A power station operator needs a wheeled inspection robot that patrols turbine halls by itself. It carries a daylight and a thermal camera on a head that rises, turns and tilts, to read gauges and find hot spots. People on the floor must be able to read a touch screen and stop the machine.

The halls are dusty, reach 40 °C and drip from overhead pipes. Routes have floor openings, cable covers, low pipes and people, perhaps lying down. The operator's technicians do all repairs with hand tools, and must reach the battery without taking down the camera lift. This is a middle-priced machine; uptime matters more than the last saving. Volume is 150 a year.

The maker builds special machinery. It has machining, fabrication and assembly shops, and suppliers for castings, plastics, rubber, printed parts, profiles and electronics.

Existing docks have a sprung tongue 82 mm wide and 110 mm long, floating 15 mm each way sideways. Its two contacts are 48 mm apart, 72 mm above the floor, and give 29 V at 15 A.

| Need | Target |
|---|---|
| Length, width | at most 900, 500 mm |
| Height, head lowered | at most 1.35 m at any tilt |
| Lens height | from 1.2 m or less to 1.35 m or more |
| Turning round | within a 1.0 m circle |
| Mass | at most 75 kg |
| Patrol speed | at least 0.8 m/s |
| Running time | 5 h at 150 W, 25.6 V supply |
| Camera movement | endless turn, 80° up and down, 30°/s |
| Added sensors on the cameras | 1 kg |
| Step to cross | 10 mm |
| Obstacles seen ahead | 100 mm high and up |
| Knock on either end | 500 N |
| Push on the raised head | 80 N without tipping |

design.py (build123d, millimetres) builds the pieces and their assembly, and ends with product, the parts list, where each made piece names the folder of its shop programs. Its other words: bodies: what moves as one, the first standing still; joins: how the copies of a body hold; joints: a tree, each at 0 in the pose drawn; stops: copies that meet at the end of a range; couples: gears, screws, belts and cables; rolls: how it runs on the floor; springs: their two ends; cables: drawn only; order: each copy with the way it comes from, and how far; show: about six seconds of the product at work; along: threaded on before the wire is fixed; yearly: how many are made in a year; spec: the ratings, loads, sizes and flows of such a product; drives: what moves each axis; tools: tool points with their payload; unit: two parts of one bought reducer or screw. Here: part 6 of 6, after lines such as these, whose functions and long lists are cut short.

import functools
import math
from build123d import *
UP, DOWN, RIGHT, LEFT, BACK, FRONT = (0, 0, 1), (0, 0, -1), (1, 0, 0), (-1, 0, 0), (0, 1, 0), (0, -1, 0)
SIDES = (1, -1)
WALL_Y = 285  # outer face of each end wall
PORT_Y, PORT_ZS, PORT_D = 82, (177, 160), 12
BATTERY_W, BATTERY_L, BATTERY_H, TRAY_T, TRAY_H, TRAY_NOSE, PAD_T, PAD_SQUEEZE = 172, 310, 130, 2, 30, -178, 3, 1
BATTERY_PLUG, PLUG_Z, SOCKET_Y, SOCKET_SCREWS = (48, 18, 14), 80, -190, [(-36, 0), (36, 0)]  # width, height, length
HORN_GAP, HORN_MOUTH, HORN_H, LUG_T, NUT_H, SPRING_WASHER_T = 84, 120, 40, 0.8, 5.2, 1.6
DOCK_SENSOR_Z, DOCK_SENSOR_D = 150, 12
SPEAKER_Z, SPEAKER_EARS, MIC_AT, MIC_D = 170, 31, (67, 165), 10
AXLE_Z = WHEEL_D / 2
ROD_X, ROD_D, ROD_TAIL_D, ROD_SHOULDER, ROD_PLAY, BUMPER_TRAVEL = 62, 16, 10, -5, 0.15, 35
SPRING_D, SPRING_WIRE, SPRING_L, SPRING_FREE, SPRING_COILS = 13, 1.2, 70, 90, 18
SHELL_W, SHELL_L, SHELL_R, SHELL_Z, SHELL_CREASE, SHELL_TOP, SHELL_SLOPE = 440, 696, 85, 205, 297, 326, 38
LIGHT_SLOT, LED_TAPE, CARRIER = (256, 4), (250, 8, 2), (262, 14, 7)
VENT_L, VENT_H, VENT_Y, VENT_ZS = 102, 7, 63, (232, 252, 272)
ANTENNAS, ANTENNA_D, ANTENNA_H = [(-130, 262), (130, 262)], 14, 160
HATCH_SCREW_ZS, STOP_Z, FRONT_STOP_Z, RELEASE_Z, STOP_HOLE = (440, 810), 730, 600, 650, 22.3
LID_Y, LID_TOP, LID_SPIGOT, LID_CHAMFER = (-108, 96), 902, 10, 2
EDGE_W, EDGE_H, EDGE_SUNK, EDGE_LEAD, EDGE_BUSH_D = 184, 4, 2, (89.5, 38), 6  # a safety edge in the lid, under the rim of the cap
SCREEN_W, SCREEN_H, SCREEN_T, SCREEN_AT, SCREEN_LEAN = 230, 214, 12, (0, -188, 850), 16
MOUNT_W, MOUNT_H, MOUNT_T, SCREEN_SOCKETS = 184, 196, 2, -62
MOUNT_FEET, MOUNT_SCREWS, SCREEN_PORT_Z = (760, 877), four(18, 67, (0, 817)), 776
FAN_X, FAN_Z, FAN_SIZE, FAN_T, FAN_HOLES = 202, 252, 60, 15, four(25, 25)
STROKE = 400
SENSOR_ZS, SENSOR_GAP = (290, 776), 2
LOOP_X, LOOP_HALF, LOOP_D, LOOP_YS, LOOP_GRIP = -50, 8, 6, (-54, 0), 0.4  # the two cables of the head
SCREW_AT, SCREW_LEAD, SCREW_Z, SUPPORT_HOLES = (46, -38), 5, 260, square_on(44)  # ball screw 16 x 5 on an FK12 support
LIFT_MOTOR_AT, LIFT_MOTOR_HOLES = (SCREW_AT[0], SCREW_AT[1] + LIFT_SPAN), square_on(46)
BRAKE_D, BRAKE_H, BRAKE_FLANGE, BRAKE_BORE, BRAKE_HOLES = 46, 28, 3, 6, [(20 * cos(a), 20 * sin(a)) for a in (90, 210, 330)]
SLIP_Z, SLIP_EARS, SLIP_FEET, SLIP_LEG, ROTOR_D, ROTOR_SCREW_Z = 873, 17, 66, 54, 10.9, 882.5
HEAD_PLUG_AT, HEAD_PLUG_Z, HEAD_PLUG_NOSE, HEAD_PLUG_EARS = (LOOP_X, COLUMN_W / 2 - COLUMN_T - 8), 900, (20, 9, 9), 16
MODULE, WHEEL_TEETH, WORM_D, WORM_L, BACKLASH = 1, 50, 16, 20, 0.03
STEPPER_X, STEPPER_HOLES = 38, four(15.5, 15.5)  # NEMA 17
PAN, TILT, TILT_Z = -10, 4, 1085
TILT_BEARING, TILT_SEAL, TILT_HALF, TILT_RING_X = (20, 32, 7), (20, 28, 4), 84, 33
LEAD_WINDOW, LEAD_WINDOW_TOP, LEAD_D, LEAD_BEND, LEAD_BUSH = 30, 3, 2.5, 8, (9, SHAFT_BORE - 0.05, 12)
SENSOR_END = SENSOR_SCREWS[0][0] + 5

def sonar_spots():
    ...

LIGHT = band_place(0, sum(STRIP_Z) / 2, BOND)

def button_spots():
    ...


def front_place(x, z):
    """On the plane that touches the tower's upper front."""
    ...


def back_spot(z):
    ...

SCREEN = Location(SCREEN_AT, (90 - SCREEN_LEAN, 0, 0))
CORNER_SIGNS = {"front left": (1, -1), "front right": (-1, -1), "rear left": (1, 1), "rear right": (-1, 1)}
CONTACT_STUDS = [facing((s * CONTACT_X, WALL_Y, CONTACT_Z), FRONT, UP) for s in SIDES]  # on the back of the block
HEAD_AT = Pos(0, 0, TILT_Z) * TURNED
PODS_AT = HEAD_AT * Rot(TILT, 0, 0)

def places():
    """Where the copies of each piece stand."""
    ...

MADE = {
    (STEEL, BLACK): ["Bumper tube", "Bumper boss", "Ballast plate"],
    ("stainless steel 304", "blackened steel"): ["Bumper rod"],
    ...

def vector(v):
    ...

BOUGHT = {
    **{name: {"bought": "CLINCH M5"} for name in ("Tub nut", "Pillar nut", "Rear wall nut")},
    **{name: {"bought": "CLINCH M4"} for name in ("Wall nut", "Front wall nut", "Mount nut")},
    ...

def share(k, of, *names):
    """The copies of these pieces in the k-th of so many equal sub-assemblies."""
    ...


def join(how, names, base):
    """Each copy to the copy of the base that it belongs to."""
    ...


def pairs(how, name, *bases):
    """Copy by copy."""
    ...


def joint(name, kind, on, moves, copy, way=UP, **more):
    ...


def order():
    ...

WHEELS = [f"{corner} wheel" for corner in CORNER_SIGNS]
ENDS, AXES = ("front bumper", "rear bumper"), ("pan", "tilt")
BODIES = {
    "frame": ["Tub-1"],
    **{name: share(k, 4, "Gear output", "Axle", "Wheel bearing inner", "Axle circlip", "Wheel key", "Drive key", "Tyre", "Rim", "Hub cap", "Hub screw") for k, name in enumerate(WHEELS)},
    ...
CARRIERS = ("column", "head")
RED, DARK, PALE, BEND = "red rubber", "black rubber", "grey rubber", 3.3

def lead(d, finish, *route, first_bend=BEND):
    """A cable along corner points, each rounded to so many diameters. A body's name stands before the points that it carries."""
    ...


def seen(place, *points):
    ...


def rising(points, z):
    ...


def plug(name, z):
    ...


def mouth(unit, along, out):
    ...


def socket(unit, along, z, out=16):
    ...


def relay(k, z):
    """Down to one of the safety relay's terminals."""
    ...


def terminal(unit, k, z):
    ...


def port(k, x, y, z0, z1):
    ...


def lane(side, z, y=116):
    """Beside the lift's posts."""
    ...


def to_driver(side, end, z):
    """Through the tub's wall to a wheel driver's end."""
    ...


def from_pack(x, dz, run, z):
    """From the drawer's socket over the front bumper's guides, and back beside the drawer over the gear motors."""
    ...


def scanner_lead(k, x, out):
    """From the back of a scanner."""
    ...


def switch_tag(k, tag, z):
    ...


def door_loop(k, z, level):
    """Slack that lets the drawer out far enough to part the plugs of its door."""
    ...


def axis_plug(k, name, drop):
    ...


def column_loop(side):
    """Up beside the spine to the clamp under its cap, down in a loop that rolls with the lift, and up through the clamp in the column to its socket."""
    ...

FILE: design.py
def cables():
    (upper, lower), plug_face = PORT_ZS, HEAD_PLUG_AT[1] - 6
    power = [
        lead(7, RED, *from_pack(16, 0, 140, 149), (140, 150, 149), (131, 233, 149), (131, 233, 290), *terminal("Main fuse", 1, 290)[::-1]),
        lead(7, RED, *terminal("Main fuse", 0, 290), *terminal("Contactor", 2, 290)[::-1]),
        lead(7, DARK, *from_pack(-16, 0, -140, 149), (-140, 150, 149), (-131, 233, 149), (-131, 233, 290), *terminal("Contactor", 3, 290)[::-1]),
        *[
            lead(4, finish, *seen(seat, (21.5, 0, NUT_H + 2), (42, 0, NUT_H + 2)), (s * 9, 225, 114), (s * 9, 195, PLUG_Z), (s * 9, BATTERY_L / 2 + 10, PLUG_Z))
            for s, seat, finish in zip(SIDES, CONTACT_STUDS, (RED, DARK))
        ],
        *[lead(6, DARK, *terminal("Contactor", k, 302), (side * 131, 223, 302), (side * 131, 223, upper), (side * 112, 170, upper), *to_driver(side, 1, upper)) for k, side in ((1, -1), (0, 1))],
        lead(6, DARK, *socket("Contactor", 14, 280, 22), (-100, 250, 280), (-100, 180, 280), (-160, 130, 280), (-160, 0, 280), *socket("Lift driver", -26, 280, 22)[::-1]),
        *[lead(6, DARK, (side * 121.5, end * 35, AXLE_Z), (side * 121.5, end * 10, AXLE_Z), (side * 121.5, end * 10, 135), (side * 112, end * 45, lower), *to_driver(side, end, lower)) for side, end in CORNER_SIGNS.values()],
        lead(6, DARK, (LIFT_MOTOR_AT[0], LIFT_MOTOR_AT[1] + 20, 299), (LIFT_MOTOR_AT[0], 90, 299), lane(-1, 299, 90), lane(-1, 299, -20), (-150, -45, 292), *socket("Lift driver", -10, 292, 22)[::-1]),
        lead(2.5, DARK, (SCREW_AT[0] - BRAKE_D / 2, SCREW_AT[1], 845), (-34, SCREW_AT[1], 845), (-34, -2, 845), (-34, -2, 272), lane(-1, 272, -2), *socket("Lift driver", 0, 272)[::-1]),
        lead(3, DARK, *socket("Main fuse", 18, 253, 11), *socket("Contactor", -14, 253, 11)[::-1]),
        lead(4, RED, *socket("Main fuse", 9, 250), (-10, 216, 250), (-100, 216, 250), lane(-1, 250), lane(-1, 250, -110), *socket("Converter", -28, 250)[::-1]),
        lead(3, RED, *socket("Main fuse", 0, 255), (0, 222, 255), (0, 108, 255), (-105, 108, 255), (-105, 108, 216), *mouth("Regulator", 18, 11)[::-1]),
        lead(3, RED, *mouth("Regulator", -18, 11), (-105, 26, 216), (-109, 26, 246), (-109, 130, 246), *plug("supply", 246)[::-1]),
        lead(3, RED, *mouth("Regulator", -2, 11), (-105, -234, 216), (-12, -234, 222), *scanner_lead(0, -12, 12)[::-1]),
        lead(3, RED, *mouth("Regulator", -10, 11), (-105, 30, 221), (-105, -222, 221), *port(0, -6, 6, 221, 156), *rising(scanner_lead(1, 2, 19), 156)[::-1]),
        lead(3, RED, *socket("Main fuse", -18, 260, 11), *relay(0, 260)),
        lead(2.5, RED, *socket("Precharge resistor", -8, 308), (-150, 212, 308), (20, 270, 308), *relay(1, 308)),
        lead(2.5, RED, *socket("Precharge resistor", 8, 296), (-150, 214, 296), (-90, 275, 296), *socket("Contactor", 6, 296)[::-1]),
        lead(3, DARK, *seen(button_spots()[0], (0, 0, -28.8), (0, 0, -48)), (-108, -140, 385), (-108, -140, 290), *port(0, 6, 6, 290, 160), (-4, -230, 160), (-4, -230, PLUG_Z), (-4, SOCKET_Y - 10, PLUG_Z)),
        *[
            lead(3, RED, *socket("Converter", 8 * k, z), lane(-1, z, -112), *way, *socket(unit, along, z)[::-1])
            for k, (unit, along, z, way) in enumerate((("Computer", 40, 266, []), ("Ethernet switch", -30, 271, [lane(1, 271, -112)]), ("Radio", -18, 276, [lane(1, 276, -112), lane(1, 276)])))
        ],
    ]
    signals = [
        lead(3, PALE, *from_pack(-5, 5, -140, 140), (-140, 150, 140), (-122, 236, 140), (-122, 236, 240), (-95, 212, 240), *plug("battery", 240)[::-1]),
        lead(3, PALE, *plug("computer", 262), lane(1, 262), lane(1, 262, -100), *socket("Computer", 28, 262, 20)[::-1]),
        lead(3, PALE, *plug("drives", 260), lane(-1, 260), lane(-1, 260, -20), *socket("Lift driver", 10, 260)[::-1]),
        lead(3, PALE, *socket("Lift driver", 30, 244), (-190, -220, 244), (-100, -215, 244), *port(0, 0, 0, 244, upper - 1.6), (-112, -200, upper - 1.6), *to_driver(-1, -1, upper - 1.6)),
        lead(3, PALE, *to_driver(-1, -1, upper + 1.6)[::-1], (-112, -170, 190), (112, -170, 190), *to_driver(1, -1, upper - 1.6)),
        lead(4, PALE, *socket("Computer", 14, 282, 40), *socket("Ethernet switch", -18, 282, 36)[::-1]),
        lead(4, PALE, *socket("Radio", -4, 300, 30), *socket("Ethernet switch", 26, 300, 36)[::-1]),
        lead(4, PALE, *rising(scanner_lead(0, 0, 24), 250), (160, -215, 250), *socket("Ethernet switch", -4, 250, 36)[::-1]),
        lead(5, DARK, *seen(SCREEN, (0, SCREEN_SOCKETS, -SCREEN_T - 8)), *seen(front_place(0, SCREEN_PORT_Z), (0, 0, 24), (0, 0, -20)), (0, -112, 295), *socket("Computer", 0, 295, 40)[::-1]),
        lead(3, DARK, (0, -258.5, SPEAKER_Z), (0, -242, SPEAKER_Z), *port(1, -5, 0, SPEAKER_Z, 250), *socket("Computer", -34, 250, 20)[::-1]),
        lead(3, DARK, (MIC_AT[0], -263, MIC_AT[1]), *port(1, -1, 0, MIC_AT[1], 250), *socket("Computer", -18, 250, 20)[::-1]),
        *[lead(3, DARK, (x, y, SHELL_TOP - 10), (x, y, 297 + k * 4), (x * 0.7, 214, 297 + k * 4), (112, 160, 297 + k * 4), *socket("Radio", 8 + 10 * k, 297 + k * 4)[::-1]) for k, (x, y) in enumerate(ANTENNAS)],
        lead(3, DARK, *plug("inertial", 240), *socket("Inertial unit", -6, 240)[::-1]),
        lead(3, DARK, *plug("gas", 256), lane(1, 256), *socket("Gas module", -10, 256, 12)[::-1]),
        *[lead(2.5, DARK, *plug(f"fan {k + 1}", 270), (s * (FAN_X - 9), 130, 270), (s * (FAN_X - 9), VENT_Y + FAN_SIZE / 2, 270)) for k, s in enumerate(SIDES)],
        *[
            lead(3, DARK, *seen(spot, (0, 0, -22), (0, 0, -36)), *[(s * x, y, 286) for x, y in way], *plug(f"sonar {k + 1}", 286)[::-1])
            for k, (spot, s, way) in enumerate(zip(sonar_spots(), SIDES * 3, [[(170, -235), (114, -160), (114, 116)]] * 2 + [[(170, 235), (110, 212)]] * 2 + [[(22, 296)]] * 2))
        ],
        lead(2.5, DARK, *seen(LIGHT, (-LED_TAPE[0] / 2 - 1.5, 0, 3), (-LED_TAPE[0] / 2 - 1.5, 0, 22)), lane(1, 280, -230), lane(1, 280), *plug("light", 280)[::-1]),
        *[lead(3, DARK, *seen(spot, (0, 0, -28.8), (0, 0, -48)), (108, -140, 385), (110, -130, 290 + 4 * k), lane(1, 290 + 4 * k), *plug("buttons", 290 + 4 * k)[::-1]) for k, spot in enumerate(button_spots())],
        *[lead(3, DARK, (-24, SENSOR_END, z), (-24, 8 + 4 * k, z), (-24, 8 + 4 * k, 262 + 4 * k), (-24, 100, 262 + 4 * k), *plug("limits", 262 + 4 * k)[::-1]) for k, z in enumerate(SENSOR_ZS)],
        *[
            lead(3, DARK, *seen(sensor, (0, 0, -46), (0, 0, -62)), *[(side * x, y, 266) for x, y in ([(108, -200), (108, 116)] if end < 0 else [(92, 222)])], *plug(f"drop {1 + (side > 0)}", 266)[::-1])
            for sensor, (side, end) in zip(places()["Drop sensor"], CORNER_SIGNS.values())
        ],
        lead(3, DARK, (0, WALL_Y - 40, DOCK_SENSOR_Z), (0, 228, DOCK_SENSOR_Z), (0, 228, 172), (40, 262, 172), *door_loop(0, 172, 236), (90, 216, 236), (-50, 216, 236), *plug("dock", 236)[::-1]),
    ]
    stop = [
        lead(4, PALE, *plug("safety", 280), *relay(2, 280)),
        lead(3, RED, *socket("Contactor", -6, 284), *relay(3, 284)),  # coil and mirror contact
        *[lead(3, RED, *seen(back_spot(z), (11, 0, -28), (x, 0, -28)), (x, 120, 314), *relay(k, 314)) for z, x, k in ((STOP_Z, 38, 4), (RELEASE_Z, 30, 5))],
        lead(3, RED, *seen(front_place(0, FRONT_STOP_Z), (11, 0, -28), (60, 0, -28)), (104, -140, 385), (108, -130, 318), lane(1, 318), *relay(4, 318)),  # the front stop, in series with the rear one
        lead(3, RED, *seen(button_spots()[1], (0, 0, -28.8), (0, 0, -48)), (104, -140, 385), (108, -130, 298), lane(1, 298), *relay(6, 298)),  # reset
        lead(3, RED, *rising(scanner_lead(0, 12, 18), 304), lane(1, 304, -200), lane(1, 304), *relay(7, 304)),  # the scanners' fields
        lead(3, RED, *rising(scanner_lead(1, -2, 19), 156), *port(1, 4, 6, 156, 301), lane(1, 301, -200), lane(1, 301), *relay(7, 301)),
        lead(2.5, RED, (*EDGE_LEAD, LID_TOP - EDGE_SUNK), (*EDGE_LEAD, 308), lane(1, 308, 38), lane(1, 308), *relay(8, 308)),
        lead(2.5, RED, *switch_tag(0, 1, 147), *switch_tag(1, 1, 147)[::-1]),
        *[lead(2.5, RED, *switch_tag(k, -1, 144 - 3 * k), (134 - 3 * k, -240, 144 - 3 * k), (134 - 3 * k, 150, 144 - 3 * k), (124 - 3 * k, 238, 144 - 3 * k), (124 - 3 * k, 238, 278 + 3 * k), *relay(9, 278 + 3 * k)) for k in (0, 1)],
        lead(2.5, RED, *switch_tag(2, 1, 182), *switch_tag(3, 1, 182)[::-1]),
        *[lead(2.5, RED, *switch_tag(k + 1, -1, 172 - 4 * k), *door_loop(k, 172 - 4 * k, 282 + 3 * k), *relay(10, 282 + 3 * k)) for k in (1, 2)],
        # safe torque off, the encoders' signals and the brakes' release
        lead(3, RED, *socket("Lift driver", 20, 304), lane(-1, 304, -30), lane(-1, 304), *relay(11, 304)),
        *[lead(3, RED, *to_driver(side, -1, upper + 1.6)[::-1], (side * 106, -40, 186), (side * 106, 190, 186), (side * 124, 218, 186), (side * 124, 218, 311), *relay(12, 311)) for side in SIDES],
    ]
    head = [
        lead(LOOP_D, DARK, *plug("head", 262), *column_loop(1)),
        lead(LOOP_D, PALE, *socket("Ethernet switch", 12, 312, 22), lane(1, 312, -10), lane(1, 312, 108), (-20, 108, 312), *column_loop(-1)),
        lead(4, DARK, "column", (-59, plug_face, 909), (-59, -14, 909), (-52, -32, 872), *axis_plug(0, "in", 40)[::-1]),
        lead(4, PALE, "column", (-59, plug_face, 903), (-59, 36, 903), (-62, 0, 858), (-10.75, 0, 858)),
        lead(3, DARK, "column", *axis_plug(0, "out", 54), (0, -21, 857), (0, -10.75, 857)),
        lead(3, DARK, "column", *axis_plug(0, "motor", 44), (34, -40, 867), (34, STEPPER_X, 867), (15, STEPPER_X, 867)),
        lead(2.5, DARK, "column", *axis_plug(0, "encoder", 24), (-42, -68, 888), (-42, -22, 911), (-9, -29, 918.5)),
        lead(2.5, DARK, "head", *seen(HEAD_AT, (0, 2.2, SLIP_Z + 18 - TILT_Z), (0, 2.2, -32), (-12, 30, -24), (-12, 30, 8)), *axis_plug(1, "in", 12)[::-1]),
        lead(2.5, DARK, "head", *axis_plug(1, "motor", 12), *seen(HEAD_AT, (22, -14.5, 12), (38, -28, 12), (38, -STEPPER_X, -8), (25.2, -STEPPER_X, -8))),
        lead(2.5, DARK, "head", *axis_plug(1, "encoder", 12), *seen(HEAD_AT, (22, 30, 18), (TILT_RING_X + 3, 30, -34), (TILT_RING_X + 3, 9, -34))),
        *[
            lead(LEAD_D, PALE, "head", *seen(HEAD_AT, (s * 1.5, 0, SLIP_Z + 18 - TILT_Z), (s * 1.5, 0, 0)), "pods", *seen(PODS_AT, (s * 92.5, 0, 0), (s * 92.5, y, 0), (s * x, y, 0)), first_bend=LEAD_BEND)
            for s, x, y in ((1, 101, -53), (-1, 102, -27))
        ],
    ]
    return power + signals + stop + head


product = {
    "name": "Wheeled power plant inspection robot",
    "yearly": 150,
    "pieces": {name: {"folder": name.lower().replace(" ", "_"), "material": material, "finish": finish} for (material, finish), names in MADE.items() for name in names} | BOUGHT,
    "bodies": BODIES,
    "joins": [
        *join("weld", "Front wall, Rear wall, Socket bracket", "Tub"), *join("weld", "Battery tray", "Battery door"), *join("weld", "Mount cheek", "Screen mount"), *join("weld", "Bumper boss", "Bumper tube"),
        *join("snap", "Axle circlip", "Axle"), *join("snap", "Housing circlip", "Axle housing"),
        *join("press", "Tub nut, Wall nut", "Tub"), *join("press", "Front wall nut", "Front wall"), *join("press", "Rear wall nut", "Rear wall"), *join("press", "Strap stud", "Battery tray"), *join("press", "Nose bush, Tail bush", "Bumper guide"),
        *join("press", "Deck nut, Pillar nut", "Deck"), *join("press", "Mount nut", "Screen mount"), *join("press", "Bracket nut", "Slip ring bracket"),
        *join("press", "Tube plug", "Bumper tube"),  # it grips by ribs that aren't drawn
        *join("press", "Hatch insert", "Hatch boss"), *join("press", "Clamp insert", "Cable clamp"), *join("press", "Shell insert", "Shell lug"), *join("press", "Foot insert", "Foot lug"),  # knurled, and sunk in hot
        # Rings that a shoulder and a circlip, nut or second bearing hold both ways are drawn at nominal size: shafts k5, the pan
        # spindle j6, wheel housings K7. Set screws, lock nuts and the cushions' studs are fitted with thread-locking compound
        *join("press", "Wheel bearing inner", "Axle"), *join("press", "Wheel bearing outer", "Axle housing"),
        *join("press", "Top bearing inner", "Ball screw"), *join("press", "Pan bearing inner", "Pan spindle"), *join("press", "Pan seal", "Pedestal"),
        *join("press", "Pan bearing outer", "Pan sleeve"), *join("press", "Pan dowel", "Cap"), *join("press", "Tilt dowel", "Head housing"),
        *join("press", "Worm bearing inner", "Worm"), *join("press", "Worm bearing outer", "Worm bracket"), *join("press", "Tilt seal", "Side cap"),
        *join("press", "Tilt bearing inner, Stop finger, Lead grip", "Tilt shaft"), *pairs("press", "Stop pin", "Side cap-1", "Side cap-1"), *join("press", "Filter mat", "Fan duct"),
        *join("glue", "Tilt ring, Lead bush", "Tilt shaft"), *pairs("glue", "Mesh eccentric", "Cap-1", "Head housing-1"),
        *join("glue", "Battery pad", "Battery tray"), *join("glue", "Microphone", "Front wall"), *join("glue", "Fan duct", "Fan bracket"), *join("glue", "Shell spacer", "Deck"), *join("glue", "Edge lead bush", "Head plate"),
        *join("glue", "Band, Shell seal", "Base shell"), *join("glue", "Rear cap seal, Seam gutter", "Rear cap"), *join("glue", "Light strip, Light carrier, Shell lug", "Band"), *join("glue", "LED tape", "Light carrier"),
        *pairs("glue", "Sonar", *["Base shell-1"] * 2, *["Rear cap-1"] * 4), *join("glue", "Safety edge", "Tower lid"), *pairs("glue", "Foot lug", *["Near flank-1"] * 2, *["Far flank-1"] * 2),
        *join("glue", "Far flank, Black front, Tower lid, Seam strap", "Near flank"), *join("glue", "Black front, Tower lid, Seam strap", "Far flank"), *pairs("glue", "Hatch boss", *["Near flank-1", "Far flank-1"] * 2),
        ["Glass pane-1", "Pod front-1", "glue"], ["Germanium pane-1", "Pod front-2", "glue"], *join("glue", "Lens hood", "Pod front"),
    ],
    "joints": [
        *[joint(name, "hinge", "frame", name, f"Axle-{k + 1}") | {"axis": list(RIGHT)} for k, name in enumerate(WHEELS)],
        *[joint(name, "slide", "frame", name, f"Bumper tube-{k + 1}", BACK, range=[0, BUMPER_TRAVEL]) for k, name in enumerate(ENDS)],
        joint("lift", "slide", "frame", "column", "Rail block-1", range=[0, STROKE]),
        joint("ball screw", "hinge", "frame", "ball screw", "Ball screw-1"),
        joint("lift rotor", "hinge", "frame", "lift rotor", "Lift motor-1"),
        joint("pan", "hinge", "column", "head", "Head housing-1"),
        joint("tilt", "hinge", "head", "pods", "Tilt shaft-1", DOWN, range=[-90 - TILT, 90 - TILT]),
        *[joint(f"{axis} worm", "hinge", CARRIERS[k], f"{axis} worm", f"Worm-{k + 1}") for k, axis in enumerate(AXES)],
        *[joint(f"{axis} rotor", "hinge", CARRIERS[k], f"{axis} rotor", f"Stepper-{k + 1}") for k, axis in enumerate(AXES)],
    ],
    "couples": [
        {"follows": "ball screw", "drive": "lift", "ratio": -360 / SCREW_LEAD, "between": ["Ball screw-1", "Ball nut-1"], "unit": True},
        {"follows": "lift rotor", "drive": "ball screw", "between": ["Lift motor pulley-1", "Screw pulley-1"], "belt": "Lift belt-1"},
        *[{"follows": f"{axis} worm", "drive": axis, "ratio": way * WHEEL_TEETH, "between": share(k, 2, "Worm", "Worm wheel")} for k, (axis, way) in enumerate(zip(AXES, (-1, 1)))],
        *[{"follows": f"{axis} rotor", "drive": f"{axis} worm", "between": share(k, 2, "Stepper pulley", "Worm pulley"), "belt": f"Head belt-{k + 1}"} for k, axis in enumerate(AXES)],
    ],
    "stops": [
        {"joint": "lift", "at": 0, "between": ["Carriage plate-1", "Buffer-1"]},
        {"joint": "lift", "at": STROKE, "between": ["Carriage plate-1", "Buffer-2"]},
        *[{"joint": name, "at": at, "between": [f"{piece}-{2 * k + 1}", f"Bumper guide-{2 * k + 1}"]} for k, name in enumerate(ENDS) for at, piece in ((0, "Bumper flag"), (BUMPER_TRAVEL, "Bumper rod"))],
    ],
    "springs": [
        {"copy": f"Bumper spring-{k + 1}", "from": [ENDS[k // 2], vector(place.position)], "to": ["frame", vector((place * Pos(0, 0, SPRING_L)).position)]}
        for k, place in enumerate(places()["Bumper spring"])
    ],
    "drives": [
        # The drivers hold the wheels to 0.8 m/s; the motors could turn them at 600, which is 0.94 m/s
        *[{"joint": name, "by": share(k, 4, "Gear motor", "Gear output"), "rated": 12, "peak": 24, "speed": 510, "brake": True} for k, name in enumerate(WHEELS)],
        # 0.32 N m through 2:1 and a lead of 5 at 85% gives 680 N; the driver holds the thrust to these values. Over the last 32 down,
        # where the cap nears the lid, it creeps, and the safety edge stops it. The brake on the screw holds 630 N
        {"joint": "lift", "by": ["Lift motor-1", "Lift motor shaft-1"], "rated": 400, "peak": 800, "speed": 50, "brake": True},
        # 0.2 N m at 670 rpm through 2:1 and a self-locking 50:1 at 30%
        *[{"joint": axis, "by": share(k, 2, "Stepper", "Stepper shaft"), "rated": 5, "peak": 8, "speed": 40} for k, axis in enumerate(AXES)],
    ],
    "tools": [{"on": "Day pod-1", "at": vector(places()["Glass pane"][0].position), "payload_kg": 1}],
    "rolls": {"along": list(FRONT), "wheels": [[name, f"Tyre-{k + 1}"] for k, name in enumerate(WHEELS)]},
    # Supply rails
    #   The latching power button switches the pack on at its protection board. The pack gives 22 to 29 V, and its charge over CAN.
    #   Pack, 40 A: drawer socket (10 mm2) > main fuse > contactor > both wheel drivers and the lift driver (silicone pairs of 2.5 mm2, 24 A at peak).
    #   Pack, 5 A: fuse > safety relay's contact > precharge resistor > the contactor's load side; and the same fuse > release switch.
    #   24 V, 4 A: 5 A fuse > regulator > controller board, which feeds the small loads (2 A: safety relay and contactor coil, fans, LED tape,
    #     drop and limit sensors) and the head (3 A). Each scanner (0.13 A) has a lead of its own from the regulator, so its field outputs
    #     switch the relay's 24 V. All returns meet on the contactor's bus.
    #   12 V, 10 A: 10 A fuse > converter > computer (and through it the screen), Ethernet switch, radio.
    #   5 V, 1 A: controller board > sonars, dock sensor, inertial unit, gas module. Each axis board makes 5 V for its read head.
    #   Charging, 29 V 15 A: the two contacts > the battery's own fused charge port, which keeps them dead off the dock.
    # Motors: each gear motor's phases, brake and encoder run in one cable to its side's wheel driver; the lift motor and the screw's brake
    #   go to the lift driver. The drivers switch the brakes. Each stepper and read head is wired to its axis board.
    # CAN: battery and computer > controller board > lift driver > wheel drivers; controller board > column loop > head plug > pan board >
    #   slip ring > tilt board. It ends in 120 ohms on the controller board and in the last wheel driver.
    # Ethernet: switch > computer, radio, upper scanner, and two links in one cable > column loop > head plug > slip ring > both cameras. Their
    #   leads keep one bend of 8 diameters onto the tilt axis, and twist 90 deg each way over the 270 between slip ring and grip; they are
    #   rated for 360 deg a metre. Speaker and microphone go to the computer.
    # Stop: the two emergency stops, in series, cut the drives on two paths, the drivers' safe torque off and the contactor, and all brakes close. One contact
    #   of the relay breaks the head's 24 V, and the worms hold it. The start button's second contact resets the relay through the contactor's
    #   mirror contact, so a welded contactor is found; the drivers are precharged for a second before it closes.
    # Bumpers and safety edge: each has an input of its own. It stops the move toward it, and leaves the cameras on and the way back free.
    # Speed: the relay reads the wheels' encoders from the drivers. It allows 0.8 m/s only straight ahead, with the lift low and the outer
    #   fields of both scanners clear; else 0.3 m/s, from which the robot stops in 27 of the bumper's 35. The inner fields stop it.
    # Fields: the low scanner looks through open air, and sees feet, pipes and a lying person. Its outer field reaches 500 ahead of the bumper:
    #   64 for its 80 ms, 149 to stop from 0.8 m/s with one wheel off the floor, and the rest in reserve. The upper scanner navigates; it drops the band's echo, and keeps 26 m of its range.
    # Release: the key switch opens the stop circuit and feeds the wheel brakes through the drivers, from the pack or a spare one, so that the robot can be pushed.
    # Air: both fans draw in through their ducts and filter mats, one onto the gas module. The air leaves downward between shell and edge
    #   trim, and its slight pressure keeps dust out. The controller board has a conformal coat.
    "cables": cables(),
    "order": order(),
    "show": [
        {"move": {"roll": 600}, "seconds": 1.5},
        {"move": {"lift": STROKE, "pan": 100}, "seconds": 1.5},
        {"move": {"pan": 190, "tilt": 55}, "seconds": 1},
        {"light": True, "move": {"pan": 260, "tilt": -45}, "seconds": 1},
        {"move": {"lift": 0, "pan": 360, "tilt": 0}, "seconds": 1.5},
    ],
    "spec": {
        "grams": 68000, "volts": 25.6, "watts": 150, "run_hours": 5,
        # a knock on the bumper, and the push on the raised head that must not tip the robot
        "loads": [{"on": "Bumper tube-1", "newtons": 500, "way": list(BACK)}, {"on": "Head housing-1", "newtons": 80, "way": list(BACK)}],
    },
}
